**Background**

Warehouses and small packing halls wrap finished pallets where they stand, because carrying each one to a fixed wrapping machine costs time and floor space. They need a self-propelled pallet wrapping robot: a battery machine that drives round a standing load and winds stretch film onto it. The buyer runs the machines and pays for their repairs. It is a middle-priced product: cost matters, but so do stoppages.

**Goals**

- Wrap loads 500 to 2,000 mm high, with film to within 60 mm of the floor.
- Follow pallets of 1,200 x 800 mm and larger; half pallets of 800 x 600 mm come now and then. Light cartons must not be shifted.
- Stretch the film by at least 200% before it reaches the load, at a tension of 35 to 70 N.
- Wrap at 55 m/min or more among people, and come to rest after a touch before anything rigid arrives. In fenced areas, 85 m/min.
- Work 8 hours on a charge, and recharge overnight from 230 V.

**Constraints**

- Film reels: 500 mm wide, 76 mm core, up to 250 mm across and 16 kg.
- Pallets to EN 13698, whose deck boards lie 122 to 144 mm above the floor.
- When travelling, at most 2,400 mm long, 1,300 mm wide and 2,300 mm high, at any steering angle. At most 400 kg without film.
- Can be lifted on forks of 100 x 40 mm.
- 24 V supply, 1 kW installed, IP54, level indoor floors.
- Machine safety to EN 415-6. A foot under a descending part must stop it.
- Wearing parts can be changed with hand tools.
- 300 machines a year. The maker has a general metal shop for cutting, forming, welding, machining and coating, an assembly hall, and the usual outside suppliers of castings, plastics, rubber, electronics and drives.

The designer's answer:

**What one lap demands**

A 2,000 mm load and 500 mm film need a lift stroke of at least 2,000 − 60 − 500 = 1,440 mm. I take 1,655 mm, so the film covers about 45 to 2,200 mm. Three cases size the machine: braking with a full reel at the top, something in its path, and a foot under the carriage.

**Weight for the steered wheels**

Two driven wheels stand at the rear and a steered pair 600 mm ahead. The mast stands just behind the rear axle, with the carriage behind it. A carriage on the left flank would shorten the machine, but adds about 300 mm to a width of 1,165 mm and breaks the limit.

The price is weight at the tail. Both 33 kg batteries therefore stand 278 and 455 mm ahead of the axle, the floor pan is 12 mm steel, and three 12 mm plates fill the nose. With a full reel raised, I estimate the centre of mass 127 mm ahead of the axle and 693 mm high. The steered wheels then lift at 9.81 × 127/693 = 1.8 m/s², so the drive ramps at 0.5 m/s².

A bought 500 W transaxle with differential drives the robot. Rolling drag at 3% of 369 kg is 109 N, and the film adds up to 80 N. The rated 2 × 18 N m at a wheel radius of 125 mm gives 288 N. Starting takes 185 N more, against a peak of 800 N.

**Letting the load steer**

A scanner with powered steering would follow any outline, but adds a motor, a reducer and the scanner for the owner to repair. Instead, a spring turns the steering toward the load, and a foam-filled wheel bears on the pallet at 133 mm, level with its deck boards.

Straight ahead, in the lever's outer hole, the spring pulls 406 N on 85 mm. That is 34 N m, or 99 N at the wheel, 349 mm ahead of the kingpin. Two inner holes give less. The kingpin turns in two 6205 bearings, each with a static rating of 7.8 kN. About half of that may act along the pin, where the axle puts about 870 N at rest and 2,000 N in braking.

At full right lock the wheel's tread runs on a circle of about 350 mm radius. Faces 400 mm from a pallet's centre therefore keep it pressed; faces at 300 mm do not. The arm swings out 55 degrees for wrapping and is held by an index pin. Near full lock a load's face would push the steering further in, so a cycle starts only within 10 degrees of straight.

**Stopping on a touch**

A polypropylene hoop hangs on two sprung shoes, and either shoe opens a switch. The spring-applied brake gives 6 × 25 = 150 N m, or 1,200 N at the floor; I count on 2.9 m/s². From the preset 65 m/min, with 35 ms of delay, the robot needs about 240 mm, and the hoop gives about 270 mm. From 95 m/min it needs about 490 mm, so that speed stays behind a service code.

**Raising the carriage**

A 20 mm screw of 5 mm pitch would turn at about 690 rpm over 1.8 m, near its whirling speed. I choose an 08B chain. The motor's limit of 2,000 N is a ninth of the chain's breaking load.

The carriage with its reel weighs about 640 N, or 20 N m at the 30.5 mm sprocket radius. The 200 W worm gearmotor is rated for 1,200 N and holds the load without a brake. Acetal guides run on bright steel rails.

The mast is one 3 mm sheet, folded to a lipped channel. Weight and braking astern give about 700 N m at its foot, and roughly 11 MPa. An aluminium extrusion would need its own die and could not be welded to the steel rails.

A light plate hangs 8 mm under the carriage's floor. A foot lifts it and opens both channels of the stop circuit. Cut to the floor's outline, it would end up to 80 mm inside the rim of a full reel. Under the reel it therefore widens to a disc of 260 mm, which reaches (260 − 250)/2 = 5 mm past the rim. The disc's far edge lies 643 mm from the pins on which the plate tilts, and the switch 228 mm. A foot there must lift it 2 × 643/228 = 5.6 mm to move the switch by 2 mm, which is less than the gap of 8 mm.

**Stretching the film**

Two motors could vary the stretch, but would need two drivers. One 250 W gearmotor meshes with both rollers through wheels of 77 and 22 teeth: a ratio of 3.5, or 250% stretch. If stretching takes 235 N and the film leaves at 50 N, the motor needs (185 × 3.5 − 235) × 0.0375 = 15.5 N m, and is rated for 17. At 35 N, the lowest tension asked for, it needs (200 × 3.5 − 235) × 0.0375 = 17.4 N m, which is over its rating. The stretching force must be measured and the motor's heating worked out before release; if it runs too hot, a stronger one is needed.

The gears are C45, hobbed and blackened. Their three seats are bored in the top plate in one set-up, so nothing needs adjusting. A sprung dancer sets the feed. Film is laid across the open carriage, and shutting the door wraps it round the rollers.

**Making 300 a year**

Frames are S235, or S355 under the reel, laser-cut, folded and welded, which needs no tools of their own. Round parts are turned from bar or tube. The carriage's lid and motor guard and the mast's cover strips are aluminium, to save weight behind the axle.

The shell is vacuum-formed ABS on a one-sided tool. The hood is rotomoulded HDPE, whose two skins make it stiff without ribs. Only the small button pod gets an injection mould. Motors, wheels, bearings, switches, batteries and charger are trade items.

**Power and leads**

Two 12 V, 110 Ah gel batteries hold 2,640 Wh. Fixed leads climb a front corner of the mast behind straps. One flat cable hangs in a loop to the carriage, and a partition keeps it off the chain. The tiller's lead runs inside its tube, and the keypad's lead has slack for the open hood.

**Building and repairing it**

The welded chassis takes the bumper guides, transaxle and steering. The mast is built lying down, hoisted onto its seat and held by four M10 bolts. Electrics and batteries follow, then shell and hood as one unit, the tiller, feeler and hoop, and last the carriage, built up on its trolley.

For repairs, the hood opens on a gas spring. A socket reaches the lift guides' screws between the mast's lips once the carriage and the cover strips are off.

**Verdicts**

- Load height and film edge: met, about 45 to 2,200 mm.
- 1,200 x 800 pallets: met on the faces; corners to be tested. 800 x 600: missed in part, since the feeler leaves the load for an estimated quarter of the lap. Could the buyer wrap two side by side, as 1,200 x 800?
- Light cartons: to be tested; the force is adjustable.
- Reel: met, 16 kg; at 250 mm across it clears the carriage's side by 135 − 125 = 10 mm. Stretch: met, 250%. Tension: an estimated 30 to 80 N, to be tested.
- Speeds: met, 65 and 95 m/min. Stop on touch: to be tested at the hoop; missed at the feeler wheel, where a touch opens no switch. At a touch, its arm must fold back at least 270 mm and open the stop circuit, as the hoop does. The joint for that, which must still carry the wheel's 99 N, is to be worked out.
- 8 hours: 2,640 Wh at an estimated 270 W gives 9.8 hours until flat, so a shift takes 82% of the charge; to be tested. Recharge: 90 Ah at 12 A takes 7.5 hours plus the final phase, to be tested.
- Supply: met, 24 V and 950 W of motors.
- Travelling size: met, about 2,120 x 1,165 x 2,065 mm at the worst steering angles.
- Mass: met; the pieces add up to about 353 kg, against 400 kg allowed. The specified 330 kg is too low and must be corrected.
- Forks: they fit, in pockets 146 x 43 mm clear at the front and 110 x 43 mm at the rear; the balance is to be tested. The reel must be off and the carriage down. In a rear pocket of 146 mm, the centre of mass would then lie only about 14 mm inside the edge of a centred fork, and outside it if the fork stood at the pocket's front. Two welded stops therefore close the front 36 mm of that pocket's mouths. They keep the fork at the rear, where its edge lies 14 + (146 − 100)/2 = 37 mm beyond the centre of mass, or 27 mm when its 10 mm of play is used up.
- IP54: missed under the hood, which stands 5 mm off the shell without a seal; the boards there are lacquered, not sealed, and need a closed housing. Missed also at the carriage, whose board stands behind open vents and needs a closed, cooled housing. How these housings shed the drivers' heat is to be worked out. The rest is to be tested.
- EN 415-6: missed until the carriage has a fall arrest, the tail a guard and the feeler wheel its stop on touch; the rest is to be assessed. Foot stop: the plate covers the carriage and a full reel; to be tested under both, and at the disc's far edge.
- Hand-tool repairs: to be tested. Price: not costed.

These weak spots remain. The chain has no fall arrest; the trolley needs a catch that grips the rails if the carriage falls, to be tested with a full reel. What triggers it, and how it bites on greased rails, is to be worked out. The feeler wheel stands outside the hoop, and nothing guards the tail, which needs a contact edge in the stop circuit. How that edge crosses the opening door and the reel is to be worked out. The forward button must bridge that edge alone, so that the robot can be driven off whatever it has touched. Emergency braking astern can lift the steered wheels while the carriage is up, so the robot is manoeuvred with it down, where only about 7 mm clears the floor. The controller holds astern travel to 12 m/min: that can lift the centre of mass by 0.2²/(2 × 9.81) = 2 mm, and tipping takes about 12 mm.

The feeler's folding arm, the housings for the boards, the trolley's catch and the tail's contact edge aren't in the model below yet. All hold up its release, and so do the check of the stretch motor's heating and the buyer's answer about half pallets.

design.py (build123d, millimetres) builds the pieces and their assembly, and ends with product, the parts list, where each made piece names the folder of its shop programs. Its other words: bodies: what moves as one, the first standing still; joins: how the copies of a body hold; joints: a tree, each at 0 in the pose drawn; stops: copies that meet at the end of a range; loops: pins that close a linkage; couples: gears, screws, belts and cables; followers: pushed along until they touch; rolls: how it runs on the floor; springs: their two ends; cables: drawn only; order: each copy with the way it comes from, and how far; show: about six seconds of the product at work; along: threaded on before the wire is fixed; yearly: how many are made in a year; spec: the ratings, loads, sizes and flows of such a product; drives: what moves each axis; tools: tool points with their payload. Part 1 of 6:

FILE: design.py
"""Self-propelled pallet wrapping robot with a powered pre-stretch carriage.

The origin lies on the floor under the middle of the rear axle. The bumper points to -x, the pallet stands at +y.
"""

from functools import cache
from math import acos, asin, atan2, cos, degrees, hypot, pi, radians, sin, sqrt, tan

from build123d import *


X, Y, Z = Vector(1, 0, 0), Vector(0, 1, 0), Vector(0, 0, 1)
SIDES = (-1, 1)  # left, right
CUT = Mode.SUBTRACT
PITCH = {3: 0.5, 4: 0.7, 5: 0.8, 6: 1, 8: 1.25, 10: 1.5, 12: 1.75, 16: 2}
CLEAR = {3: 3.4, 4: 4.5, 5: 5.5, 6: 6.6, 8: 9, 10: 11, 12: 13, 16: 17.5}
TAP_DRILL = {4: 3.3, 5: 4.2, 6: 5, 8: 6.8, 10: 8.5}
KEY_W, KEY_SHAFT, KEY_HUB = 6, 3.5, 2.8  # DIN 6885, shafts of 17 to 22


# ---------------------------------------------------------------- features


def at(point, axis=Z, across=None):
    return Plane(origin=point, z_dir=axis, x_dir=across).location


def polar(radius, angle, centre=(0, 0)):
    return (centre[0] + radius * cos(radians(angle)), centre[1] + radius * sin(radians(angle)))


def spot(place, point=(0, 0, 0)):
    return (place * Pos(point)).position


def way(place, direction=Z):
    return spot(place, direction) - place.position


def outline(axis, level, corners):
    """A sketch square to an axis, through corners in the other two coordinates. A third number rounds a corner."""
    k = "xyz".index(axis)
    points, turns = [Vector(*c[:k], level, *c[k:2]) for c in corners], []
    for a, b, c, corner in zip(points[-1:] + points, points, points[1:] + points[:1], corners):
        back, on, radius = (a - b).normalized(), (c - b).normalized(), sum(corner[2:])
        half = acos(max(back.dot(on), -1)) / 2
        turns.append([b + back * (radius / tan(half)), b + (back + on).normalized() * (radius / sin(half) - radius), b + on * (radius / tan(half))] if radius else [b])
    edges = []
    for turn, following in zip(turns, turns[1:] + turns[:1]):
        edges += [Edge.make_three_point_arc(*turn)] if len(turn) > 1 else []
        edges += [Edge.make_line(turn[-1], following[0])] if (turn[-1] - following[0]).length > 1e-6 else []
    return Face(Wire(edges))


def oblong(a0, a1, b0, b1, radius=0):
    return [(a0, b0, radius), (a1, b0, radius), (a1, b1, radius), (a0, b1, radius)]


def both_sides(half):
    """An outline that is symmetric in its second coordinate."""
    return [*half, *((a, -b, *r) for a, b, *r in half[::-1])]


def slab(axis, start, end, corners, mode=Mode.ADD):
    extrude(outline(axis, start, corners), end - start, dir=(X, Y, Z)["xyz".index(axis)], mode=mode)


def block(x0, x1, y0, y1, z0, z1, mode=Mode.ADD):
    slab("z", z0, z1, oblong(x0, x1, y0, y1), mode)


def folded(axis, start, end, path, thickness, radius=None):
    """Sheet that lies on the left of a path, bent at each of its corners."""
    radius, points = radius or thickness, [Vector(*p) for p in path]
    lefts = [Z.cross((b - a).normalized()) for a, b in zip(points, points[1:])]
    near, far = [], []
    for p, a, b in zip(points, lefts[:1] + lefts, lefts + lefts[-1:]):
        q, turn = p + (a + b) * (thickness / (1 + a.dot(b))), a.cross(b).Z
        radii = (0, 0) if abs(turn) < 1e-9 else (radius + thickness, radius)[:: 1 if turn > 0 else -1]
        near.append((p.X, p.Y, radii[0]))
        far.append((q.X, q.Y, radii[1]))
    slab(axis, start, end, near + far[::-1])


def pan(corners, level, depth, thickness, gap=0.3, relief=1.5):
    """A sheet whose outer face lies at a level, with a wall bent from each edge; corners run anticlockwise, and depth is negative for a lid."""
    points, up, reach = [Vector(*p, level) for p in corners], Z * (depth / abs(depth)), 2 * thickness
    inward = [Z.cross((b - a).normalized()) for a, b in zip(points, points[1:] + points[:1])]
    mitres = [(a + b) / (1 + a.dot(b)) for a, b in zip(inward[-1:] + inward, inward)]
    floor = [p + m * reach for p, m in zip(points, mitres)]
    slab("z", level, level + up.Z * thickness, [(p.X, p.Y) for p in floor])
    for k, normal in enumerate(inward):
        j = (k + 1) % len(points)
        along, side = (floor[j] - floor[k]).normalized(), up.cross(-normal)
        bend = outline("z", 0, [(0, 0), (reach, 0, reach), (reach, reach), (thickness, reach), (thickness, thickness, thickness), (0, thickness)])
        wall = outline("z", 0, oblong(thickness, reach, reach, abs(depth)))
        laps = [max(abs(mitres[i].dot(along)) * thickness - gap, 0) for i in (k, j)]
        length = (floor[j] - floor[k]).length
        extrude(at(floor[k] + along * relief, -side, -normal) * bend, length - 2 * relief, dir=along)
        extrude(at(floor[k] - along * laps[0], -side, -normal) * wall, length + sum(laps), dir=along)


def rod(diameter, start, axis, length, mode=Mode.ADD):
    with Locations(at(start, axis)):
        Cylinder(diameter / 2, length, align=(Align.CENTER, Align.CENTER, Align.MIN), mode=mode)


def holes(diameter, points, axis, depth):
    with Locations([at(p, axis) for p in points]):
        Cylinder(diameter / 2, depth, align=(Align.CENTER, Align.CENTER, Align.MIN), mode=CUT)


def tapped(size, points, axis, depth):
    """Blind threads, with their core holes three pitches deeper."""
    holes(size, points, axis, depth)
    holes(TAP_DRILL[size], points, axis, depth + 3 * PITCH[size])


def turned(profile, mode=Mode.ADD):
    """A body of revolution about z, through (radius, z)."""
    revolve(outline("y", 0, profile), Axis.Z, mode=mode)


def hexagon(flats, start, end, mode=Mode.ADD):
    slab("z", start, end, [polar(flats / sqrt(3), 60 * k) for k in range(6)], mode)


def shaft_keyway(diameter, start, length):
    slab("x", diameter / 2 - KEY_SHAFT, diameter, oblong(-KEY_W / 2, KEY_W / 2, start, start + length, KEY_W / 2), CUT)


def hub_keyway(bore, start, end):
    block(0, bore / 2 + KEY_HUB, -KEY_W / 2, KEY_W / 2, start, end, CUT)


@cache
def tube(outer, inner, length):
    with BuildPart() as part:
        turned(oblong(inner / 2, outer / 2, 0, length))
    return part.part


# ---------------------------------------------------------------- standard parts

SOCKET = {3: 2.5, 4: 3, 5: 4, 6: 5, 8: 6, 10: 8}
SPANNER = {6: 10, 8: 13, 10: 16, 12: 18}


def shank(size, length):
    return [(0, -length), (size / 2 - 0.5, -length), (size / 2, 0.5 - length), (size / 2, 0)]


@cache
def cap_screw(size, length):  # ISO 4762
    head = {3: 5.5, 4: 7, 5: 8.5, 6: 10, 8: 13, 10: 16}[size] / 2
    with BuildPart() as part:
        turned([*shank(size, length), (head, 0), (head, 0.9 * size), (0.9 * head, size), (0, size)])
        hexagon(SOCKET[size], 0.45 * size, size, CUT)
    return part.part


@cache
def button_screw(size, length):  # ISO 7380
    head, high, key = {4: (7.6, 2.2, 2.5), 5: (9.5, 2.75, 3), 6: (10.5, 3.3, 4), 8: (14, 4.4, 5)}[size]
    with BuildPart() as part:
        turned([*shank(size, length), (head / 2, 0), (head / 2, 0.15 * high), (0.36 * head, 0.8 * high, 0.3 * head), (0.2 * head, high), (0, high)])
        hexagon(key, 0.35 * high, high, CUT)
    return part.part


@cache
def hex_bolt(size, length):  # ISO 4017
    with BuildPart() as part:
        turned([*shank(size, length), (0, 0)])
        hexagon(SPANNER[size], 0, {6: 4, 8: 5.3, 10: 6.4, 12: 7.5}[size])
    return part.part


@cache
def set_screw(size, length):  # ISO 4026
    with BuildPart() as part:
        turned([*shank(size, length), (0, 0)])
        hexagon(size / 2, -size / 2, 0, CUT)
    return part.part


@cache
def nut(size, locking=False):  # ISO 4032, ISO 7040
    high = {6: 5.2, 8: 6.8, 12: 10.8}[size]
    with BuildPart() as part:
        hexagon(SPANNER[size], 0, high)
        if locking:
            rod(0.9 * SPANNER[size], (0, 0, high), Z, 0.3 * size)
        rod(size, (0, 0, 0), Z, 2 * high, CUT)
    return part.part


WASHER = {6: (12, 6.4, 1.6), 8: (16, 8.4, 1.6), 10: (20, 10.5, 2), 16: (30, 17, 3)}  # ISO 7089
WIDE_WASHER = {5: (15, 5.3, 1.2), 6: (18, 6.4, 1.6), 8: (24, 8.4, 2), 10: (30, 10.5, 2.5)}  # ISO 7093
BEARING = {6800: (10, 12.9, 19, 5), 6204: (20, 28.6, 47, 14), 6205: (25, 33.6, 52, 15)}  # bore, outside of the inner ring, outside, width
SEAT_FIT, STEEL_SEAT_FIT = 0.02, 0.01  # N7, or M7 for a small ring in steel; a journal at its bearing's size is k5


@cache
def inner_ring(number):
    bore, split, _, width = BEARING[number]
    return tube(split, bore, width)


@cache
def outer_ring(number):
    _, split, outside, width = BEARING[number]
    return tube(outside, split + 0.5, width)


@cache
def key(length):  # DIN 6885 A, its underside at x = 0
    with BuildPart() as part:
        slab("x", 0, KEY_W, oblong(-KEY_W / 2, KEY_W / 2, 0, length, KEY_W / 2))
    return part.part


@cache
def pin(diameter, length):  # DIN 1473
    with BuildPart() as part:
        turned([(0, 0), (diameter / 2 - 0.6, 0), (diameter / 2, 0.6), (diameter / 2, length - 0.6), (diameter / 2 - 0.6, length), (0, length)])
    return part.part


def necked_pin(length):  # DIN 1469 C, 8 across; its neck lies at z = 0
    with BuildPart() as part:
        turned([(0, 5 - length), (3.2, 5 - length), (4, 5.8 - length), (4, -1.1), (2.8, -1.1), (2.8, 1.1), (4, 1.1), (4, 4.2), (3.2, 5), (0, 5)])
    return part.part


RIVET_NUT_D, RIVET_NUT_L = 7, 10
CLINCH_D = 6.4
STANDOFF_D, STANDOFF_L = 4.2, 12
SENSOR_D, SENSOR_THREAD, SWITCH_THREAD, PLUNGER_TIP, PLUNGER_TRAVEL = 12, 20, 24, 38, 8  # M12 x 1 barrels
PHOTOCELL_D, PHOTOCELL_FLATS, PHOTOCELL_BACK, PHOTOCELL_NUT_H = 18, 24, 20, 4  # an M18 x 1 barrel
SHORT_TIP, BUFFER_D, BUFFER_H = 33, 25, 30


@cache
def clinch_nut():  # M5
    with BuildPart() as part:
        turned([(2.5, -0.9), (CLINCH_D / 2, -0.9), (CLINCH_D / 2, 0), (4.35, 0), (4.35, 2), (2.5, 2)])
    return part.part


def make_sensor_nut():  # ISO 4035, M12 x 1
    with BuildPart() as part:
        hexagon(SPANNER[SENSOR_D], 0, 6)
        rod(SENSOR_D, (0, 0, 0), Z, 6, CUT)
    return part.part


def make_sensor():
    with BuildPart() as part:
        turned([*shank(SENSOR_D, SENSOR_THREAD), (6, 20), (3.5, 24), (0, 24)])
        hexagon(17, 0, 4)
    return part.part


def make_photocell():
    with BuildPart() as part:
        turned([*shank(PHOTOCELL_D, SENSOR_THREAD), (PHOTOCELL_D / 2, PHOTOCELL_BACK - 4), (3.5, PHOTOCELL_BACK), (0, PHOTOCELL_BACK)])
        hexagon(PHOTOCELL_FLATS, 0, PHOTOCELL_NUT_H)
    return part.part


def make_photocell_nut():
    with BuildPart() as part:
        hexagon(PHOTOCELL_FLATS, 0, PHOTOCELL_NUT_H)
        rod(PHOTOCELL_D, (0, 0, 0), Z, PHOTOCELL_NUT_H, CUT)
    return part.part


def make_limit_switch():
    with BuildPart() as part:
        turned([*shank(SENSOR_D, SWITCH_THREAD), (8, 0), (8, 28), (4, 33), (0, 33)])
        hexagon(17, 0, 6)
        rod(7.1, (0, 0, -SWITCH_THREAD), Z, 24, CUT)
    return part.part


def switch_plunger(tip):
    with BuildPart() as part:
        turned([(0, -tip), (3.5, -tip, 1.5), (3.5, -10), (0, -10)])
    return part.part


def rubber_buffer():  # 25 x 30, with an M6 stud
    with BuildPart() as part:
        turned([*shank(6, 6), (BUFFER_D / 2, 0), (BUFFER_D / 2, BUFFER_H, 2), (0, BUFFER_H)])
    return part.part


PANEL_HOLE, RING_NUT = 22.3, (28, 22, 7)  # IEC 60947-5-1


def make_push_button():
    with BuildPart() as part:
        turned([(0, -28), (11, -28), (11, 0), (14, 0), (14, 6, 1.5), (11, 6), (11, 2), (0, 2)])
    return part.part


def make_button_cap():
    with BuildPart() as part:
        turned([(0, 2), (10.9, 2), (10.9, 8, 1.5), (0, 8)])
    return part.part


# ---------------------------------------------------------------- chassis

HALF_WIDTH, FLOOR_Z, DECK_Z, DECK_T, SIDE_T, LUG_T = 338, 24, 262, 8, 5, 6
UNDER_DECK = DECK_Z - DECK_T
SIDE_FRONT, SIDE_REAR, AXLE_BOX, BULKHEAD_X, FLOOR_END, FLOOR_T = -571, -131, 245, -407, -162, 12
BUMPER_NOTCH = (-523, 146)
POCKET_X, POCKET_W, POCKET_Z, POCKET_T = (SIDE_FRONT, -258), 152, 208, 3  # 146 x 43 clear, for 100 x 40 forks
FORK_STOP_W = 36  # it leaves 110 at the back of the rear pocket, so that the fork reaches behind the centre of mass
WHEEL_D, WHEEL_W, WHEEL_Y, AXLE_D = 250, 64, 300, 20
AXLE_Z = WHEEL_D / 2
SADDLE_Y, SADDLE_Z, SADDLE_HOLE = 195, 160, 34
MAST_X, MAST_Z, MAST_LEAN = 105, 30, 1
MAST = Pos(MAST_X, 0, MAST_Z) * Rot(0, -MAST_LEAN, 0)  # x back from the mast's front face, z up along it
SEAT_T, SEAT_H, GUSSET_Y, GUSSET_X = 8, 530, 86, -28
SEAT_WINDOWS = [(-70, 70, 30, 200), (-28, 28, 300, 455)]  # the mast covers them
MAST_BOLTS = [(y, z) for y in (-55, 55) for z in (280, 480)]
HARNESS, HARNESS_D, HARNESS_CLEAR = (-62, 380), 32, 40
KINGPIN_X = -600
NOSE_EDGE = [(-665, 220, 40), (-590, 305, 10)]  # the deck and the front beam fill the shell's nose
SHELL_SCREW_X, SHELL_SCREW_Z, SHELL_SEAT_Y = (-515, -358, -180, -15), 288, (337.3, 338.8, 338.8, 338.8)
SHELL_GRIP, SHELL_PAD = 6.3, (16, 6.4, 4)  # from a screw's seat to its lug; the rubber between them is squeezed by a fifth
BATTERY_L, BATTERY_W, BATTERY_H, BATTERY_X, BATTERY_Y, BATTERY_Z = 330, 172, 215, (-455, -278), -70, DECK_Z + 2  # they weigh down the steered wheels
BATTERY_ROOM, BATTERY_LINER, BATTERY_PAD, PAD_SQUEEZE = 5, (140, 20, 7), (40, 15), 5  # each block may be 2 larger or smaller; foam takes this up
BATTERY_POST_X = (-560, -170)
TRAY_X, TRAY_T, TRAY_Y, TRAY_TOP = -38, 3, 195, 612
TRAY_FEET = [(-62, y) for y in (-155, 0, 155)]
CHARGER, CHARGER_SIZE, EARTH_STUD = (-175, -283), (190, 80, 96), (-40, -222)
CHARGER_FEET = [(CHARGER[0] + x, CHARGER[1] + y) for x in (-105, 105) for y in (-20, 20)]
DECK_WAYS = [(-82, 130), (-678, 0)]  # to the transaxle and the bumper switches; to the tiller
BULKHEAD_WAY, SPRING_POST = 16, (-420, 305)


def seat_x(z, depth=SEAT_T):
    """Where a face that lies this far ahead of the mast crosses a height."""
    return MAST_X - depth / cos(radians(MAST_LEAN)) - (z - MAST_Z) * tan(radians(MAST_LEAN))


def make_deck():
    with BuildPart() as part:
        slab("z", UNDER_DECK, DECK_Z, both_sides([(-710, 110, 40), *NOSE_EDGE, (SIDE_FRONT, NOSE_EDGE[-1][1], 5), (SIDE_FRONT, HALF_WIDTH, 3), (14, HALF_WIDTH, 6), (24, 300, 10), (seat_x(DECK_Z), AXLE_BOX)]))
        holes(HEAD_SPIGOT + 0.4, [(KINGPIN_X, 0, UNDER_DECK)], Z, DECK_T)
        holes(8, [(*p, UNDER_DECK) for p in HEAD_HOLES], Z, DECK_T)
        holes(6, [(*p, UNDER_DECK) for p in [*TRAY_FEET, *CHARGER_FEET, EARTH_STUD]], Z, DECK_T)
        holes(25, [(*p, UNDER_DECK) for p in DECK_WAYS], Z, DECK_T)
        holes(18.4, [(*SPRING_POST, UNDER_DECK)], Z, DECK_T)
    return part.part


def make_left_side():
    notch_x, notch_z = BUMPER_NOTCH
    with BuildPart() as part:
        folded("z", FLOOR_Z, UNDER_DECK, [(SIDE_FRONT, -HALF_WIDTH), (SIDE_REAR, -HALF_WIDTH), (SIDE_REAR, -AXLE_BOX), (MAST_X, -AXLE_BOX)], SIDE_T)
        slab("y", -HALF_WIDTH, -300, [(SIDE_FRONT - 1, 0), (notch_x, 0), (notch_x, notch_z, 4), (SIDE_FRONT, notch_z, 20), (SIDE_FRONT, POCKET_Z), (SIDE_FRONT - 1, POCKET_Z)], CUT)
        for x in POCKET_X:
            block(x - 0.6, x + POCKET_W + 0.6, -HALF_WIDTH, 0, POCKET_Z, DECK_Z, CUT)
        slab("y", -AXLE_BOX, 0, oblong(-25, 25, -50, AXLE_Z + 25, 25), CUT)
        slab("y", -AXLE_BOX, 0, [(seat_x(0, 0), 0), (MAST_X + 9, 0), (MAST_X + 9, DECK_Z), (seat_x(DECK_Z, 0), DECK_Z)], CUT)
        holes(CLEAR[5], [(x, -HALF_WIDTH, BRACKET_SCREW_Z) for x in BRACKET_SCREW_X], Y, SIDE_T)
    return part.part


def make_right_side():
    with BuildPart() as part:
        add(mirror(make_left_side(), Plane.XZ, mode=Mode.PRIVATE))
    return part.part


def make_floor_pan():
    inside = HALF_WIDTH - SIDE_T
    with BuildPart() as part:
        folded("y", -inside, inside, [(BULKHEAD_X, UNDER_DECK), (BULKHEAD_X, FLOOR_Z), (FLOOR_END, FLOOR_Z)], FLOOR_T, 1.75 * FLOOR_T)
        holes(BULKHEAD_WAY, [(BULKHEAD_X, s * BUMPER_SWITCH_Y, BAND_MID) for s in SIDES], X, FLOOR_T)
    return part.part


def make_fork_pocket():
    with BuildPart() as part:
        folded("y", -HALF_WIDTH, HALF_WIDTH, [(0, UNDER_DECK - POCKET_Z), (0, 0), (POCKET_W, 0), (POCKET_W, UNDER_DECK - POCKET_Z)], POCKET_T)
    return part.part


def make_fork_stop():
    """One closes the front of each mouth of the rear pocket."""
    near, far, top = POCKET_T, POCKET_T + FORK_STOP_W, UNDER_DECK - POCKET_Z - 1
    with BuildPart() as part:
        slab("y", 0, LUG_T, [(near, POCKET_T, POCKET_T + 1), (far, POCKET_T), (far, top), (near, top)])
    return part.part


def make_saddle():
    with BuildPart() as part:
        folded("y", -25, 25, [(-62, UNDER_DECK - SADDLE_Z), (-62, 0), (62, 0), (62, UNDER_DECK - SADDLE_Z)], DECK_T, 12)
        holes(8, [(s * SADDLE_HOLE, 0, 0) for s in SIDES], Z, DECK_T)
    return part.part


def make_mast_seat():
    wide, shoulder = AXLE_BOX - SIDE_T, DECK_Z - MAST_Z + 8
    with BuildPart() as part:
        slab("x", -SEAT_T, 0, [(-wide, -5), (wide, -5), (wide, shoulder, 3), (100, shoulder, 20), (100, SEAT_H, 10), (-100, SEAT_H, 10), (-100, shoulder, 20), (-wide, shoulder, 3)])
        holes(CLEAR[10], [(0, *p) for p in MAST_BOLTS], -X, SEAT_T)
        holes(HARNESS_D, [(0, *HARNESS)], -X, SEAT_T)
        for window in SEAT_WINDOWS:
            slab("x", -SEAT_T, 0, oblong(*window, 20), CUT)
    return part.part


def make_gusset():
    top = MAST_Z + SEAT_H - 15
    with BuildPart() as part:
        slab("y", -LUG_T / 2, LUG_T / 2, [(GUSSET_X, DECK_Z), (seat_x(DECK_Z), DECK_Z), (seat_x(top), top), (seat_x(top) - 15, top, 5), (GUSSET_X, DECK_Z + 15, 5)])
    return part.part


def make_shell_lug():
    top = SHELL_SCREW_Z + 9
    with BuildPart() as part:
        slab("y", -LUG_T / 2, LUG_T / 2, [(-15, DECK_Z), (15, DECK_Z), (15, top, 8), (-15, top, 8)])
        holes(6, [(0, -LUG_T / 2, SHELL_SCREW_Z)], Y, LUG_T)
    return part.part


def make_spring_post():
    neck = STEER_SPRING_Z - DECK_Z
    with BuildPart() as part:
        turned([(0, -DECK_T), (8.5, -DECK_T), (9, 0.5 - DECK_T), (9, 0), (12, 0), (12, neck - 3), (8, neck - 3), (8, neck + 3), (12, neck + 3), (12, neck + 7), (11, neck + 8), (0, neck + 8)])
    return part.part


# ---------------------------------------------------------------- traction

AXLE_SHOULDER, AXLE_END, HUB_FACE, WHEEL_KEY = 262, 321.5, 322, (272, 40)
TRACTION_MOTOR = (-105, 120)
TRACTION_RPM, TRACTION_RATIO = 3025, 25  # 121 rpm at the wheels, 95 m/min
# The brake gives 150 N m at the wheels, as much as the tyres hold: 2.9 m/s2. From the 65 m/min that are preset the robot stops in 240, within the bumper's 270.
# The speeds above that are behind a service code, for a floor that is fenced off
BRAKE_TORQUE = 6
TREAD_BLOCKS = 44


def make_transaxle():
    x, z = TRACTION_MOTOR
    with BuildPart() as part:
        slab("y", -45, 45, [(x - 52, z - 56, 50), (72, AXLE_Z - 76, 62), (72, AXLE_Z + 76, 62), (x - 52, z + 56, 50)])
        rod(44, (0, -AXLE_SHOULDER + 6, AXLE_Z), Y, 2 * AXLE_SHOULDER - 12)
        rod(100, (x, -45, z), -Y, 150)
        rod(84, (x, -195, z), -Y, 35)
        for s in SIDES:
            block(-46, 46, s * SADDLE_Y - 22, s * SADDLE_Y + 22, SADDLE_Z - 12, SADDLE_Z)
            block(-20, 20, s * SADDLE_Y - 22, s * SADDLE_Y + 22, AXLE_Z, SADDLE_Z)
            rod(25.1, (0, s * 60, AXLE_Z), Y * s, 200, CUT)
            holes(CLEAR[8], [(i * SADDLE_HOLE, s * SADDLE_Y, SADDLE_Z) for i in SIDES], -Z, 12)
    return part.part


def make_half_shaft():
    with BuildPart() as part:
        turned([(0, 60.1), (12.5, 60.1), (12.5, AXLE_SHOULDER), (AXLE_D / 2, AXLE_SHOULDER), (AXLE_D / 2, AXLE_END - 1), (AXLE_D / 2 - 1, AXLE_END), (0, AXLE_END)])
        shaft_keyway(AXLE_D, *WHEEL_KEY)
        tapped(10, [(0, 0, AXLE_END)], -Z, 22)
    return part.part


def make_rear_hub():
    face, back, boss = WHEEL_Y + WHEEL_W / 2, WHEEL_Y - WHEEL_W / 2, AXLE_D / 2 + 0.02
    with BuildPart() as part:
        turned([(boss, AXLE_SHOULDER), (24, AXLE_SHOULDER), (26, WHEEL_Y, 6), (90, WHEEL_Y, 4), (92, back), (100, back), (100, face), (94, face, 1.5), (91, face - 19, 4), (31, face - 17, 3), (28, HUB_FACE, 2), (boss, HUB_FACE)])
        hub_keyway(AXLE_D, AXLE_SHOULDER, HUB_FACE)
    return part.part


def make_rear_tyre():
    face, back, r = WHEEL_Y + WHEEL_W / 2, WHEEL_Y - WHEEL_W / 2, WHEEL_D / 2
    grooves = [p for z in (WHEEL_Y - 13, WHEEL_Y + 9) for p in ((r, z), (r - 4, z), (r - 4, z + 4), (r, z + 4))]
    with BuildPart() as part:
        turned([(100, back), (r, back, 8), *grooves, (r, face, 8), (100, face)])
        with Locations(*[Rot(0, 0, 360 * (k + 0.5) / TREAD_BLOCKS) * Pos(r, 0, WHEEL_Y + s * 24) for k in range(TREAD_BLOCKS) for s in SIDES]):
            Box(7, 5, 24, mode=CUT)
    return part.part


AXLES = [at((0, 0, AXLE_Z), Y * s, Z) for s in SIDES]


# ---------------------------------------------------------------- steering

RIGHT_LOCK, LEFT_LOCK = 36, 45
STEER = Pos(KINGPIN_X, 0, 0) * Rot(0, 0, -RIGHT_LOCK)  # the spring holds it at full right lock
HEAD_SPIGOT, HEAD_FLANGE, HEAD_H, KINGPIN_BEARING = 62, 12, 90, 6205
HEAD_HOLES = [polar(41, 90 * k, (KINGPIN_X, 0)) for k in range(4)]
BEAM_HALF, BEAM_T, BEAM_Z, BEAM_FRONT, BEAM_REAR, CHEEK_Z = 34, 8, 203, -272, 35, 145
FRONT_D, FRONT_W, FRONT_Y, FRONT_AXLE_D = 200, 50, 110, 25
FRONT_HUB = (FRONT_Y - 28, FRONT_Y + 28)
STOP_R, STOP_D, STOP_H, STOP_Z, STOP_POST_D = 66, 30, 34, 172, 25
FRONT_BEAMS, FRONT_BEAM_T, FRONT_BEAM_X, FRONT_BEAM_BAY = 3, 12, -658, 130
STOP_LEAD = degrees(asin((BEAM_HALF + STOP_D / 2) / STOP_R))
STOP_POSTS = [polar(STOP_R, 180 - RIGHT_LOCK - STOP_LEAD, (KINGPIN_X, 0)), polar(STOP_R, 180 + LEFT_LOCK + STOP_LEAD, (KINGPIN_X, 0))]
COLLAR_H, LEVER_T, LEVER_FLATS, LEVER_ANGLE, LEVER_HOLES = 3, 8, 20, 138, (55, 70, 85)
LEVER_Z = UNDER_DECK + HEAD_H + COLLAR_H
LEVER = STEER * Rot(0, 0, LEVER_ANGLE)
KINGPIN_TOP = LEVER_Z + LEVER_T - 0.5
# The lever's boss is eccentric, and a sensor reads the steering angle from it. The controller counts laps from this angle and the traction's encoder.
# A cycle starts only while the load holds the steering within 10 degrees of straight, and ends if it lies at its lock for half a lap
BOSS_R, BOSS_AT, ANGLE_POST_R, ANGLE_POST_ANGLE, ANGLE_SENSOR_Z = 33, polar(4, 325 - LEVER_ANGLE), 51, 240, LEVER_Z + LEVER_T / 2
ANGLE_POST = Pos(KINGPIN_X, 0, 0) * Rot(0, 0, ANGLE_POST_ANGLE) * Pos(ANGLE_POST_R, 0, 0)
STEER_SPRING_Z, STEER_SPRING = 384, dict(wire=5, outer=40, active_coils=34, free_length=235)
SPRING_ENDS = [spot(LEVER, (LEVER_HOLES[-1], 0, STEER_SPRING_Z)), Vector(*SPRING_POST, STEER_SPRING_Z)]
SPRING_WAY = (SPRING_ENDS[1] - SPRING_ENDS[0]).normalized()
SPRING_SEATS = [SPRING_ENDS[0] + SPRING_WAY * 7.5, SPRING_ENDS[1] - SPRING_WAY * 12]
STEER_SPRING_L = (SPRING_SEATS[1] - SPRING_SEATS[0]).length


def make_steering_head():
    _, _, outside, width = BEARING[KINGPIN_BEARING]
    seat, spigot = (outside - SEAT_FIT) / 2, HEAD_SPIGOT / 2
    with BuildPart() as part:
        turned([(seat + 0.5, 0), (spigot - 0.5, 0), (spigot, 0.5), (spigot, DECK_T), (49, DECK_T), (49, DECK_T + HEAD_FLANGE), (32, DECK_T + HEAD_FLANGE, 1), (32, HEAD_H - 1), (31, HEAD_H), (seat + 0.5, HEAD_H), (seat, HEAD_H - 0.5), (seat, HEAD_H - width), (23, HEAD_H - width), (23, width), (seat, width), (seat, 0.5)])
        holes(CLEAR[8], [(x - KINGPIN_X, y, DECK_T) for x, y in HEAD_HOLES], Z, HEAD_FLANGE)
    return part.part


def make_kingpin():
    with BuildPart() as part:
        turned([(0, BEAM_Z - 12), (14.5, BEAM_Z - 12), (15, BEAM_Z - 11.5), (15, BEAM_Z), (19.5, BEAM_Z), (19.5, BEAM_Z + 12), (16, BEAM_Z + 12, 1), (16, UNDER_DECK), (12.5, UNDER_DECK), (12.5, KINGPIN_TOP - 0.8), (11.7, KINGPIN_TOP), (0, KINGPIN_TOP)])
        for s in SIDES:
            block(-15, 15, s * LEVER_FLATS / 2, s * 15, LEVER_Z - 1, KINGPIN_TOP, CUT)
        tapped(10, [(0, 0, KINGPIN_TOP)], -Z, 21)
    return part.part


def make_kingpin_spacer():
    return tube(32, 26, HEAD_H - 2 * BEARING[KINGPIN_BEARING][3])


def make_kingpin_collar():
    return tube(32, 26, COLLAR_H)


def make_steering_lever():
    with BuildPart() as part:
        slab("z", 0, LEVER_T, both_sides([(0, 26), (LEVER_HOLES[-1] + 16, 15, 12)]))
        rod(2 * BOSS_R, (*BOSS_AT, 0), Z, LEVER_T)
        with BuildSketch():
            Circle(12.65)
            Rectangle(30, LEVER_FLATS + 0.2, mode=Mode.INTERSECT)
        extrude(amount=LEVER_T, mode=CUT)
        holes(CLEAR[8], [(r, 0, 0) for r in LEVER_HOLES], Z, LEVER_T)
    return part.part


def make_sensor_post():
    with BuildPart() as part:
        slab("x", 0, LUG_T, [(-20, DECK_Z), (20, DECK_Z), (12, ANGLE_SENSOR_Z + 13, 5), (-12, ANGLE_SENSOR_Z + 13, 5)])
        holes(SENSOR_D + 0.4, [(0, 0, ANGLE_SENSOR_Z)], X, LUG_T)
    return part.part


def make_spring_pin():
    neck = STEER_SPRING_Z - LEVER_Z - LEVER_T
    with BuildPart() as part:
        turned([(0, 0), (7, 0), (7, neck - 3), (5, neck - 3), (5, neck + 3), (7, neck + 3), (7, neck + 6), (6, neck + 7), (0, neck + 7)])
        tapped(8, [(0, 0, 0)], Z, 15)
    return part.part


def make_steering_spring():
    return tube(STEER_SPRING["outer"], STEER_SPRING["outer"] - 2 * STEER_SPRING["wire"], STEER_SPRING_L)


def make_stop_post():
    length, r = UNDER_DECK - STOP_Z, STOP_POST_D / 2
    with BuildPart() as part:
        turned([(0, -3), (10.5, -3), (11.5, -2), (11.5, 0), (10, 0), (10, STOP_H), (r, STOP_H), (r, length), (0, length)])
    return part.part


def make_stop_sleeve():
    return tube(STOP_D, 19.4, STOP_H)


def make_front_beam():
    """Three of these plates lie under the deck's nose, and carry the steering head and the stop posts. The tiller's lead swings in the bay."""
    bay, notch = FRONT_BEAM_BAY, HEAD_SPIGOT / 2 + 1
    with BuildPart() as part:
        slab("z", -FRONT_BEAM_T, 0, both_sides([(FRONT_BEAM_X, bay, 15), (-702, bay, 8), *NOSE_EDGE, (SIDE_FRONT, NOSE_EDGE[-1][1], 5)]))
        slab("z", -FRONT_BEAM_T, 0, oblong(KINGPIN_X - notch, 0, -notch, notch, notch), CUT)
        holes(STOP_POST_D + 0.4, [(*p, 0) for p in STOP_POSTS], -Z, FRONT_BEAM_T)
        holes(CLEAR[8], [(*p, 0) for p in HEAD_HOLES[1:]], -Z, FRONT_BEAM_T)
    return part.part


def make_steering_beam():
    with BuildPart() as part:
        slab("z", BEAM_Z - BEAM_T, BEAM_Z, oblong(TILLER_X + TILLER_DEEP / 2, BEAM_REAR, -BEAM_HALF, BEAM_HALF, 2))
        holes(30.4, [(0, 0, BEAM_Z)], -Z, BEAM_T)
        holes(12, [(BEAM_WAY, 0, BEAM_Z)], -Z, BEAM_T)
    return part.part


def make_steering_cheek():
    low, axle, top = FRONT_D / 2 - 26, FRONT_D / 2, BEAM_Z - BEAM_T
    with BuildPart() as part:
        slab("y", -BEAM_T / 2, BEAM_T / 2, [(BEAM_FRONT, CHEEK_Z, 6), (-90, CHEEK_Z, 20), (-30, low, 20), (BEAM_REAR, low, 12), (BEAM_REAR, top), (BEAM_FRONT, top, 10)])
        for d, (x, z) in ((FRONT_AXLE_D + 0.4, (0, axle)), (8.5, (TILLER_X, TILLER_Z)), (8.5, TILLER_STOP)):
            holes(d, [(x, -BEAM_T / 2, z)], Y, BEAM_T)
    return part.part


def make_front_axle():
    shoulder, end, r = FRONT_HUB[0] - 0.2, FRONT_HUB[1] + 0.3, AXLE_D / 2 - 0.03
    with BuildPart() as part:
        turned(both_sides([(0, end), (r - 0.8, end), (r, end - 0.8), (r, shoulder), (FRONT_AXLE_D / 2, shoulder)]))
        for s in SIDES:
            tapped(8, [(0, 0, s * end)], Z * -s, 17)
    return part.part


def make_front_hub():
    with BuildPart() as part:
        turned(both_sides([(AXLE_D / 2, 28), (22, 28, 2), (24, 8, 4), (72, 8, 4), (75, FRONT_W / 2 - 1), (80, FRONT_W / 2 - 1)]))
    return part.part


def make_front_tyre():
    with BuildPart() as part:
        turned(both_sides([(80, FRONT_W / 2), (FRONT_D / 2, FRONT_W / 2, 10)]))
    return part.part


FRONT_WHEELS = [STEER * at((0, s * FRONT_Y, FRONT_D / 2), Y * s) for s in SIDES]

# ---------------------------------------------------------------- tiller

TILLER_X, TILLER_Z, TILLER_SWING, BEAM_WAY = -208, 165, 60, -150
TILLER_DEEP, TILLER_WIDE, TILLER_WALL, TILLER_CORNER = 30, 50, 2, 10
TILLER_FOOT, TILLER_RISE, TILLER_R, TILLER_BEND, TILLER_END = 143, 85, 705, 62, 85
SLEEVE_D, SLEEVE_WALL, SLEEVE_L, STOP_LEVER = 14, 2.5, 2 * (BEAM_HALF - BEAM_T), 42
TILLER_STOP = polar(hypot(STOP_LEVER, (TILLER_DEEP + SLEEVE_D) / 2), 90 + TILLER_SWING + degrees(atan2((TILLER_DEEP + SLEEVE_D) / 2, STOP_LEVER)), (TILLER_X, TILLER_Z))
TILLER_KNEE = polar(TILLER_R, 180 - TILLER_BEND, (TILLER_X + TILLER_R, TILLER_FOOT + TILLER_RISE))
TILLER_WAY = Vector(sin(radians(TILLER_BEND)), 0, cos(radians(TILLER_BEND)))
TILLER_TIP = Vector(TILLER_KNEE[0], 0, TILLER_KNEE[1]) + TILLER_WAY * TILLER_END
POD = STEER * at(TILLER_TIP, TILLER_WAY, Y)  # x across the tiller, z along its end
POD_W, POD_H, POD_FACE, POD_SKIRT, POD_SCREW, POD_BUTTON, POD_PLATE_T = 100, 54, 37, 62, 36, 15, 4
POD_WALL, POD_DRAFT, POD_CORNER = 3, 1, 3
HANDLE_D, HANDLE_WALL, HANDLE_Z, HANDLE_LEAD, HANDLE_BENDS = 16, 1.5, -14, 24, ((20, 190), (140, 58), (20, 190))
POD_NOTCH = [(-11.2, -POD_SKIRT), (11.2, -POD_SKIRT), (8.1, HANDLE_Z + 9, 8.4), (-8.1, HANDLE_Z + 9, 8.4)]
HANDLES = [POD * Rot(0, 0, a) * Pos(TILLER_WIDE / 2, 0, HANDLE_Z) for a in (0, 180)]


def make_tiller_tube():
    foot, knee = Vector(TILLER_X, 0, TILLER_FOOT), Vector(TILLER_KNEE[0], 0, TILLER_KNEE[1])
    with BuildPart() as part:
        with BuildLine() as path:
            rise = Line(foot, foot + Z * TILLER_RISE)
            TangentArc(rise @ 1, knee, tangent=Z)
            Line(knee, TILLER_TIP)
        with BuildSketch(Plane(foot)):
            RectangleRounded(TILLER_DEEP, TILLER_WIDE, TILLER_CORNER)
            offset(amount=-TILLER_WALL, mode=CUT)
        sweep(path=path.wire())
        holes(SLEEVE_D + 0.5, [(TILLER_X, -TILLER_WIDE / 2, TILLER_Z)], Y, TILLER_WIDE)
    return part.part


def make_tiller_sleeve():
    return tube(SLEEVE_D, SLEEVE_D - 2 * SLEEVE_WALL, SLEEVE_L)


def make_handle_loop():
    with BuildPart() as part:
        with BuildLine(Plane.XZ) as path:
            last = Line((0, 0), (HANDLE_LEAD, 0))
            for angle, radius in HANDLE_BENDS:
                last = JernArc(last @ 1, last % 1, radius, -angle)
            Line(last @ 1, last @ 1 + (last % 1) * HANDLE_LEAD)
        with BuildSketch(Plane.YZ):
            Circle(HANDLE_D / 2)
            Circle(HANDLE_D / 2 - HANDLE_WALL, mode=CUT)
        sweep(path=path.wire())
    return part.part


def make_pod_plate():
    with BuildPart() as part:
        slab("z", 0, POD_PLATE_T, oblong(-44, 44, -19, 19, 18))
        holes(4, [(s * POD_SCREW, 0, 0) for s in SIDES], Z, POD_PLATE_T)
        slab("z", 0, POD_PLATE_T, oblong(-20, 20, -8, 8, 8), CUT)
    return part.part


def pod_form(inset, corner):
    with BuildPart() as form:
        extrude(outline("z", -POD_SKIRT, centred(0, 0, POD_W, POD_H, 25, -inset)), POD_SKIRT + POD_FACE - inset, taper=POD_DRAFT)
        fillet(form.edges().group_by(Axis.Z)[-1], corner)
    return form.part


def make_button_pod():
    with BuildPart() as part:
        add(pod_form(0, POD_CORNER))
        add(pod_form(POD_WALL, 1), mode=CUT)
        with Locations([(s * POD_SCREW, 0, POD_PLATE_T) for s in SIDES]):
            Cone(4.3, 4.9, POD_FACE - POD_PLATE_T, align=(Align.CENTER, Align.CENTER, Align.MIN))
            Cone(2.7, CLEAR[4] / 2, POD_FACE - POD_PLATE_T, align=(Align.CENTER, Align.CENTER, Align.MIN), mode=CUT)
        slab("x", -POD_W, POD_W, POD_NOTCH, CUT)
        holes(PANEL_HOLE, [(s * POD_BUTTON, 0, POD_FACE) for s in SIDES], -Z, POD_WALL)
    return part.part


# ---------------------------------------------------------------- feeler

# The arm stands forward for travelling. To wrap, its index pin is lifted and it is swung out until the pin drops in again.
ARM_TUBE, SLIDE_TUBE, TUBE_WALL, SLIDE_START = 45, 40, 2, 250
ARM_PIVOT, ARM_SWING, ARM_CLAMP, ARM_TAIL, OUTRIGGER_T, SHANK_T, SHANK_NOSE = (-201, 180), 55, 75, 95, 12, 12, 30
ARM_Z, ARM_ANGLE, ARM_REACH, ARM_L = CHEEK_Z + SHANK_T + ARM_TUBE / 2, 18, 507, 330
ARM = STEER * Pos(*ARM_PIVOT, ARM_Z) * Rot(0, 0, 180 - ARM_ANGLE)  # x along the arm
ARM_BUSH = (16, 11, OUTRIGGER_T + 1.3)  # the bolts are tight on these, and the arm stays free on a plate that is 0.9 over
INDEX_R, INDEX_ANGLE, INDEX_D, INDEX_THREAD, INDEX_LIFT, INDEX_BODY = 60, 100, 8, 16, 10, 34
INDEX_AT, INDEX_HOLE = polar(INDEX_R, INDEX_ANGLE), INDEX_D + 0.2
FEELER = ARM * Pos(ARM_REACH, 0, -ARM_Z)  # on the floor under the pin
FEELER_D, FEELER_W, FEELER_Z, FEELER_PIN_D, FEELER_SET = 296, 70, 133, 20, (-25, 25)  # level with the deck boards of an EN 13698 pallet, 122 to 144
BLOCK_HALF, BLOCK_Z = 25, ARM_Z + (ARM_TUBE + SLIDE_TUBE) / 2
EXTENSION = ARM * Pos(0, 0, BLOCK_Z - ARM_Z)
PIN_FOOT, PIN_COLLAR = FEELER_Z - 30.5, (FEELER_Z + 30.2, BLOCK_Z - BLOCK_HALF - FEELER_SET[1])
PIN_TOP = BLOCK_Z + BLOCK_HALF - FEELER_SET[0]


def make_outrigger():
    """At full lock its edge stays 40 inside the bumper's band."""
    (x, y), under, inside, play = ARM_PIVOT, CHEEK_Z - OUTRIGGER_T, BEAM_HALF - BEAM_T, degrees(0.2 / ARM_CLAMP)
    with BuildPart() as part:
        slab("z", under, CHEEK_Z, [(-104, -BEAM_HALF), (-104, y - 2, 14), (x - 12, y + 22, 22), (x - 72, y - 23, 14), (-240, inside), (-168, inside, 5), (-168, -BEAM_HALF)])
        holes(ARM_BUSH[0] + 0.3, [(x, y, under)], Z, OUTRIGGER_T)
        holes(INDEX_HOLE, [(*polar(INDEX_R, 180 - ARM_ANGLE + INDEX_ANGLE - a, ARM_PIVOT), under) for a in (0, ARM_SWING)], Z, OUTRIGGER_T)
        with BuildSketch(Plane.XY.offset(under)):
            SlotArc(Edge.make_circle(ARM_CLAMP, Plane((x, y, 0)), play - ARM_ANGLE - ARM_SWING, -play - ARM_ANGLE), ARM_BUSH[0] + 0.6)
        extrude(amount=OUTRIGGER_T, mode=CUT)
    return part.part


def make_arm_shank():
    """A plate under the arm's root, which takes the pivot, the bolt in the slot and the index pin."""
    (x, y), half = INDEX_AT, SLIDE_TUBE / 2
    with BuildPart() as part:
        slab("z", 0, SHANK_T, [(-ARM_TAIL, -half, 3), (SHANK_NOSE, -half, 3), (SHANK_NOSE, half, 8), (x + 18, y + 18, 16), (x - 18, y + 18, 16), (x - 30, half, 8), (-ARM_TAIL, half, 3)])
        holes(10, [(r, 0, 0) for r in (0, -ARM_CLAMP)], Z, SHANK_T)
        holes(INDEX_THREAD, [(x, y, 0)], Z, SHANK_T)
    return part.part


def make_arm_bush():
    return tube(*ARM_BUSH)


def make_index_body():  # M16 x 1.5; its shoulder lies at z = 0
    with BuildPart() as part:
        turned([*shank(INDEX_THREAD, SHANK_T - 0.5), (7, 0), (7, INDEX_BODY - SHANK_T), (0, INDEX_BODY - SHANK_T)])
        hexagon(19, 0, 10)
        rod(INDEX_D + 0.1, (0, 0, -SHANK_T), Z, INDEX_BODY, CUT)
    return part.part


def make_index_pin():
    tip, r, knob = -SHANK_T - INDEX_LIFT + 1, INDEX_D / 2, INDEX_BODY - SHANK_T
    with BuildPart() as part:
        turned([(0, tip), (r - 1, tip), (r, tip + 1), (r, knob), (9, knob), (9, knob + 12, 4), (15.5, knob + 17, 2), (15.5, knob + 24, 3), (0, knob + 24)])
    return part.part


def square_tube(size, start, end):
    slab("x", start, end, oblong(-size / 2, size / 2, -size / 2, size / 2, 2 * TUBE_WALL))
    slab("x", start, end, oblong(TUBE_WALL - size / 2, size / 2 - TUBE_WALL, TUBE_WALL - size / 2, size / 2 - TUBE_WALL, TUBE_WALL), CUT)


def make_feeler_arm():
    with BuildPart() as part:
        square_tube(ARM_TUBE, -ARM_TAIL, ARM_L)
    return part.part


def make_feeler_extension():
    with BuildPart() as part:
        square_tube(SLIDE_TUBE, SLIDE_START, ARM_REACH - BLOCK_HALF)
    return part.part


def make_feeler_block():
    with BuildPart() as part:
        Box(2 * BLOCK_HALF, 2 * BLOCK_HALF, 2 * BLOCK_HALF)
        rod(FEELER_PIN_D, (0, 0, -BLOCK_HALF), Z, 2 * BLOCK_HALF, CUT)
        rod(10, (0, 0, 0), X, BLOCK_HALF, CUT)
    return part.part


def make_feeler_pin():
    r = FEELER_PIN_D / 2 - 0.04
    with BuildPart() as part:
        turned([(0, PIN_FOOT), (r - 0.8, PIN_FOOT), (r, PIN_FOOT + 0.8), (r, PIN_COLLAR[0]), (14, PIN_COLLAR[0]), (14, PIN_COLLAR[1]), (r, PIN_COLLAR[1]), (r, PIN_TOP - 0.8), (r - 0.8, PIN_TOP), (0, PIN_TOP)])
        tapped(8, [(0, 0, PIN_FOOT)], Z, 17)
        tapped(8, [(0, 0, PIN_TOP)], -Z, 17)
    return part.part

def make_feeler_hub():
    with BuildPart() as part:
        turned(both_sides([(FEELER_PIN_D / 2, 30), (21, 30, 2), (22, 5, 4), (52, 5, 6), (56, 29), (64, 29)]))
    return part.part


def make_feeler_tyre():
    with BuildPart() as part:
        turned(both_sides([(64, 27), (100, FEELER_W / 2, 60), (FEELER_D / 2, FEELER_W / 2 - 2, 24)]))
    return part.part


# ---------------------------------------------------------------- bumper

# Each end of the band is clamped to a shoe on an upright pivot. A touch anywhere on the hoop turns one shoe or both against a switch, with 10 to 20 N.
BAND_R, BAND_T, BAND_Z, BAND_H, BAND_FRONT, BAND_END = 334, 5, 45, 98, -1159, -531
BAND_MID = BAND_Z + BAND_H / 2
BAND_SCREW_X, BAND_SCREW_Z, CLAMP_T = BAND_END - 9, (-38, -10, 10, 38), 3
SHOE_X, SHOE_T, SHOE_PIVOT, SHOE_SWING, ROD_D = -557.5, 4, (-536, -255), 5.6, 10
ROD_HOLE, EAR_HALF, EAR_END, BRACKET_EAR, STOP_BOLT_Y, BUMPER_SWITCH_Y = ROD_D + 0.2, 17, 12, BAND_H / 2 + 0.5 + SHOE_T, 285, 308
BRACKET_X, BRACKET_SCREW_X, BRACKET_SCREW_Z = (-519, -455), (-500, -466), 41
BUMPER_SPRING = dict(wire=1, outer=11, active_coils=12, free_length=58)
BUMPER_SPRING_L = BRACKET_X[0] - SHOE_X - SHOE_T
HANDS = [Pos(0, 0, BAND_MID), Pos(0, 0, BAND_MID) * Rot(180, 0, 0)]  # left and right share their pieces, turned over


def make_bumper_band():
    with BuildPart() as part:
        folded("z", BAND_Z, BAND_Z + BAND_H, [(BAND_END, BAND_R), (BAND_FRONT, BAND_R), (BAND_FRONT, -BAND_R), (BAND_END, -BAND_R)], BAND_T, BAND_R - BAND_T)
        holes(CLEAR[5], [(BAND_SCREW_X, -BAND_R, BAND_MID + z) for z in BAND_SCREW_Z], Y, 2 * BAND_R)
    return part.part


def make_clamp_strip():
    with BuildPart() as part:
        slab("y", -BAND_R - CLAMP_T, -BAND_R, oblong(BAND_END - 18, BAND_END, -BAND_H / 2, BAND_H / 2, 2))
        holes(CLEAR[5], [(BAND_SCREW_X, -BAND_R, z) for z in BAND_SCREW_Z], -Y, CLAMP_T)
    return part.part


def pivot_fork(back, half):
    """Two ears, folded from a web whose outer face lies at x = back, and the neck that carries them."""
    x, y = SHOE_PIVOT
    side = 1 if back < x else -1
    tip, far = x + side * EAR_END, y + EAR_HALF
    folded("y", y - EAR_HALF, far, [(tip, half), (back, half), (back, -half), (tip, -half)][::side], SHOE_T)
    block(*sorted((back, back + side * SHOE_T)), y - EAR_HALF - SHOE_T, y - EAR_HALF, 2.5 * SHOE_T - half, half - 2.5 * SHOE_T)
    holes(ROD_HOLE, [(x, y, -half)], Z, 2 * half)


def make_bumper_shoe():
    inside, neck, half = BAND_T - BAND_R, SHOE_PIVOT[1] - EAR_HALF - SHOE_T, CLEAR[6] / 2
    with BuildPart() as part:
        folded("z", -BAND_H / 2, BAND_H / 2, [(SHOE_X, neck), (SHOE_X, inside), (BAND_END, inside)], SHOE_T)
        pivot_fork(SHOE_X, BAND_H / 2)
        holes(5, [(BAND_SCREW_X, inside, z) for z in BAND_SCREW_Z], Y, SHOE_T)
        slab("x", SHOE_X, SHOE_X + SHOE_T, oblong(-STOP_BOLT_Y - half, half + 2 - STOP_BOLT_Y, -half, half, half), CUT)
    return part.part


def make_bumper_bracket():
    (front, rear), inside, half = BRACKET_X, SIDE_T - HALF_WIDTH, BAND_MID - BRACKET_SCREW_Z + 10
    with BuildPart() as part:
        folded("z", -half, half, [(front, SHOE_PIVOT[1] - EAR_HALF - SHOE_T), (front, inside), (rear, inside)], SHOE_T)
        pivot_fork(front + SHOE_T, BRACKET_EAR)
        holes(5, [(x, inside, s * (half - 10)) for x in BRACKET_SCREW_X for s in SIDES], Y, SHOE_T)
        holes(6, [(front, -STOP_BOLT_Y, 0)], X, SHOE_T)
        holes(SENSOR_D, [(front, -BUMPER_SWITCH_Y, 0)], X, SHOE_T)
    return part.part


def make_bumper_rod():
    length, r = 2 * BRACKET_EAR, ROD_D / 2
    with BuildPart() as part:
        turned([(0, 0), (r - 0.5, 0), (r, 0.5), (r, length - 0.5), (r - 0.5, length), (0, length)])
        tapped(6, [(0, 0, 0)], Z, 15)
        tapped(6, [(0, 0, length)], -Z, 15)
    return part.part


def make_bumper_spring():
    return tube(BUMPER_SPRING["outer"], BUMPER_SPRING["outer"] - 2 * BUMPER_SPRING["wire"], BUMPER_SPRING_L)


# ---------------------------------------------------------------- shell and hood

# One dome carries both covers: a barrel along the robot, closed by a nose and a tail.
HEART = Vector(-200, 0, 200)
BARREL = (342, 650, 3)  # half width, height, fullness
NOSE = (539, 458, 648, 2.2)  # length, half width, height, fullness
TAIL = (445, 445, 900, 2.3)
DOME_BLEND, DOME_DRAFT = 30, 0.022
SHELL_WALL, HOOD_WALL, HOOD_PROUD, HOOD_GAP = 4.1, 3.5, 3, 5  # the shell is what a sheet of 12 thins to
HEM_Z, HEM_FRONT_Z, HEM_REAR_Z, HEM_SIDE_Z, HEM_STEP_X, HEM_CORNER, ARCH_R = 120, 213, 142, DECK_Z + 1, SIDE_FRONT - 4, 6, 143

# The hood's edge all round, from the left rear corner forward: the shell's crest, the hood's rim and the hood's seat.
EDGE = [
    (29, -326, 478, 16, -326, 492, 18, -282, 488),
    (-12, -332, 424, -22, -333, 443, -22, -287, 446),
    (-85, -332, 424, -85, -333, 443, -85, -287, 446),
    (-150, -332, 424, -150, -333, 443, -150, -280, 446),
    (-200, -332, 424, -200, -333, 443, -200, -274, 446),
    (-251, -332, 424, -251, -333, 443, -251, -272, 446),
    (-302, -332, 424, -302, -333, 443, -302, -274, 446),
    (-352, -332, 424, -352, -333, 443, -352, -280, 446),
    (-415, -332, 424, -415, -332, 443, -415, -287, 446),
    (-484, -330, 427, -478, -331, 445, -472, -287, 448),
    (-535, -312, 478, -524, -316, 490, -510, -272, 484),
    (-560, -260, 546, -550, -268, 555, -527, -238, 532),
    (-578, -190, 598, -570, -190, 613, -540, -176, 588),
    (-587, -105, 636, -579, -105, 650, -550, -98, 622),
    (-590, -15, 649, -582, -15, 663, -553, -15, 636),
    (-586, 72, 647, -578, 70, 661, -549, 64, 632),
    (-559, 149, 648, -552, 142, 664, -525, 127, 628),
    (-494, 198, 678, -490, 188, 698, -472, 168, 660),
    (-408, 203, 724, -408, 192, 760, -399, 172, 700),
    (-315, 203, 749, -315, 192, 768, -313, 172, 725),
    (-210, 203, 755, -210, 192, 771, -210, 172, 732),
    (-105, 203, 756, -105, 192, 771, -105, 172, 732),
    (0, 203, 755, -10, 192, 771, -10, 172, 722),
    (116, 209, 715, 56, 180, 778, 62, 160, 706),
    (143, 132, 738, 54, 120, 814, 76, 112, 728),
    (157, 65, 738, 48, 60, 854, 78, 58, 742),
    (160, 0, 738, 46, 10, 869, 78, 5, 746),
    (157, -65, 738, 46, -55, 838, 78, -52, 742),
    (142, -135, 738, 46, -125, 805, 76, -112, 728),
    (138, -206, 672, 45, -200, 769, 70, -175, 694),
    (113, -271, 610, 42, -258, 700, 60, -224, 646),
    (62, -305, 574, 36, -293, 630, 48, -256, 594),
    (43, -316, 532, 28, -313, 560, 35, -273, 542),
]
EDGE_STEPS = 6
SEAMS = range(15, len(EDGE) * EDGE_STEPS, 3 * EDGE_STEPS)  # the skins are laid up of patches, each three rows of the edge wide

KEYPAD_SLOPE, KEYPAD_W, KEYPAD_H, KEYPAD_BORDER = 25.5, 320, 222, 19
KEYPAD = Plane(origin=(-139, -91, 821), x_dir=(1, 0, 0), z_dir=(0, -sin(radians(KEYPAD_SLOPE)), cos(radians(KEYPAD_SLOPE))))
CONSOLE = [((0, 0), (0, 0, 1)), ((-1, 0), (-0.58, 0, 0.81)), ((0, -1), (0, -0.6, 0.8)), ((0, 1), (0, 0.86, 0.51)), ((-1, 1), (-0.5, 0.6, 0.62))]  # edge of the keypad's face, and the facet that falls from it
CONSOLE_ROUND, CONSOLE_FOOT, CONSOLE_FADE = 12, 18, (670, 80)
GRIP_X, GRIP_Z, GRIP_R, GRIP_FLANK, GRIP_DEPTH = -251, 534, 55, 34, 18
NOTCH_HALF, NOTCH_RISE = 76, (58, 36)
HOOD_POLE, HOOD_BELLY = (-70, -25), 78  # in the keypad's plane; depth of the inner skin under it


def norm(power, *values):
    return sum(v**power for v in values) ** (1 / power)


def softer(a, b, blend):
    """The larger of a and b, blended where they differ by less than blend."""
    return max(a, b) + max(blend - abs(a - b), 0) ** 2 / (4 * blend)


def ease(t):
    t = min(max(t, 0), 1)
    return t * t * (3 - 2 * t)


def dome_reach(ray):
    """How far the dome lies from its heart, along a unit direction."""
    y, z = abs(ray.Y), max(ray.Z, 0)
    ends = [norm(n, max(side * ray.X, 0) / long, y / wide, z / high) for side, (long, wide, high, n) in ((-1, NOSE), (1, TAIL))]
    return 1 / (norm(DOME_BLEND, norm(BARREL[2], y / BARREL[0], z / BARREL[1]), *ends) + DOME_DRAFT * ray.Z / BARREL[0])


def on_shell(point):
    ray = (point - HEART).normalized()
    return HEART + ray * dome_reach(ray)


@cache
def console_facets():
    facets = []
    for (i, j), normal in CONSOLE:
        at = KEYPAD.from_local_coords((i * (KEYPAD_W / 2 + KEYPAD_BORDER), j * (KEYPAD_H / 2 + KEYPAD_BORDER), 0))
        normal = (KEYPAD.from_local_coords(normal) - KEYPAD.origin).normalized()
        facets.append((normal, normal.dot(at - HEART)))
    return facets


def on_hood(point):
    """The hood's face: the dome, the console that rises from it, and the grip that is sunk in it."""
    ray = (point - HEART).normalized()
    dome = dome_reach(ray) + HOOD_PROUD
    p = HEART + ray * dome
    top, flank, *others = [far / max(normal.dot(ray), 0.05) for normal, far in console_facets()]
    for other in others:
        flank = -softer(-flank, -other, CONSOLE_FOOT)
    raised = dome + (softer(dome, flank, CONSOLE_FOOT) - dome) * ease((p.Z - CONSOLE_FADE[0]) / CONSOLE_FADE[1])
    reach = -softer(-raised, -top, CONSOLE_ROUND)
    sunk = 1 - ease((hypot(p.X - GRIP_X, max(p.Z - GRIP_Z, 0)) - GRIP_R) / GRIP_FLANK)
    return HEART + ray * (reach - GRIP_DEPTH * sunk * (p.Y < 0) * dome / abs(p.Y - 1e-6))


def loop(points):
    """A smooth closed line, as points, inside a polygon."""
    points, ring = [Vector(p) for p in points], []
    for a, b, c in zip(points[-1:] + points, points, points[1:] + points[:1]):
        ring += [a * ((1 - t) ** 2 / 2) + b * (0.5 + t - t * t) + c * (t * t / 2) for t in (k / EDGE_STEPS for k in range(EDGE_STEPS))]
    return ring


def along_ring(ring):
    return [((c - b).normalized() + (b - a).normalized()).normalized() for a, b, c in zip(ring[-1:] + ring, ring, ring[1:] + ring[:1])]
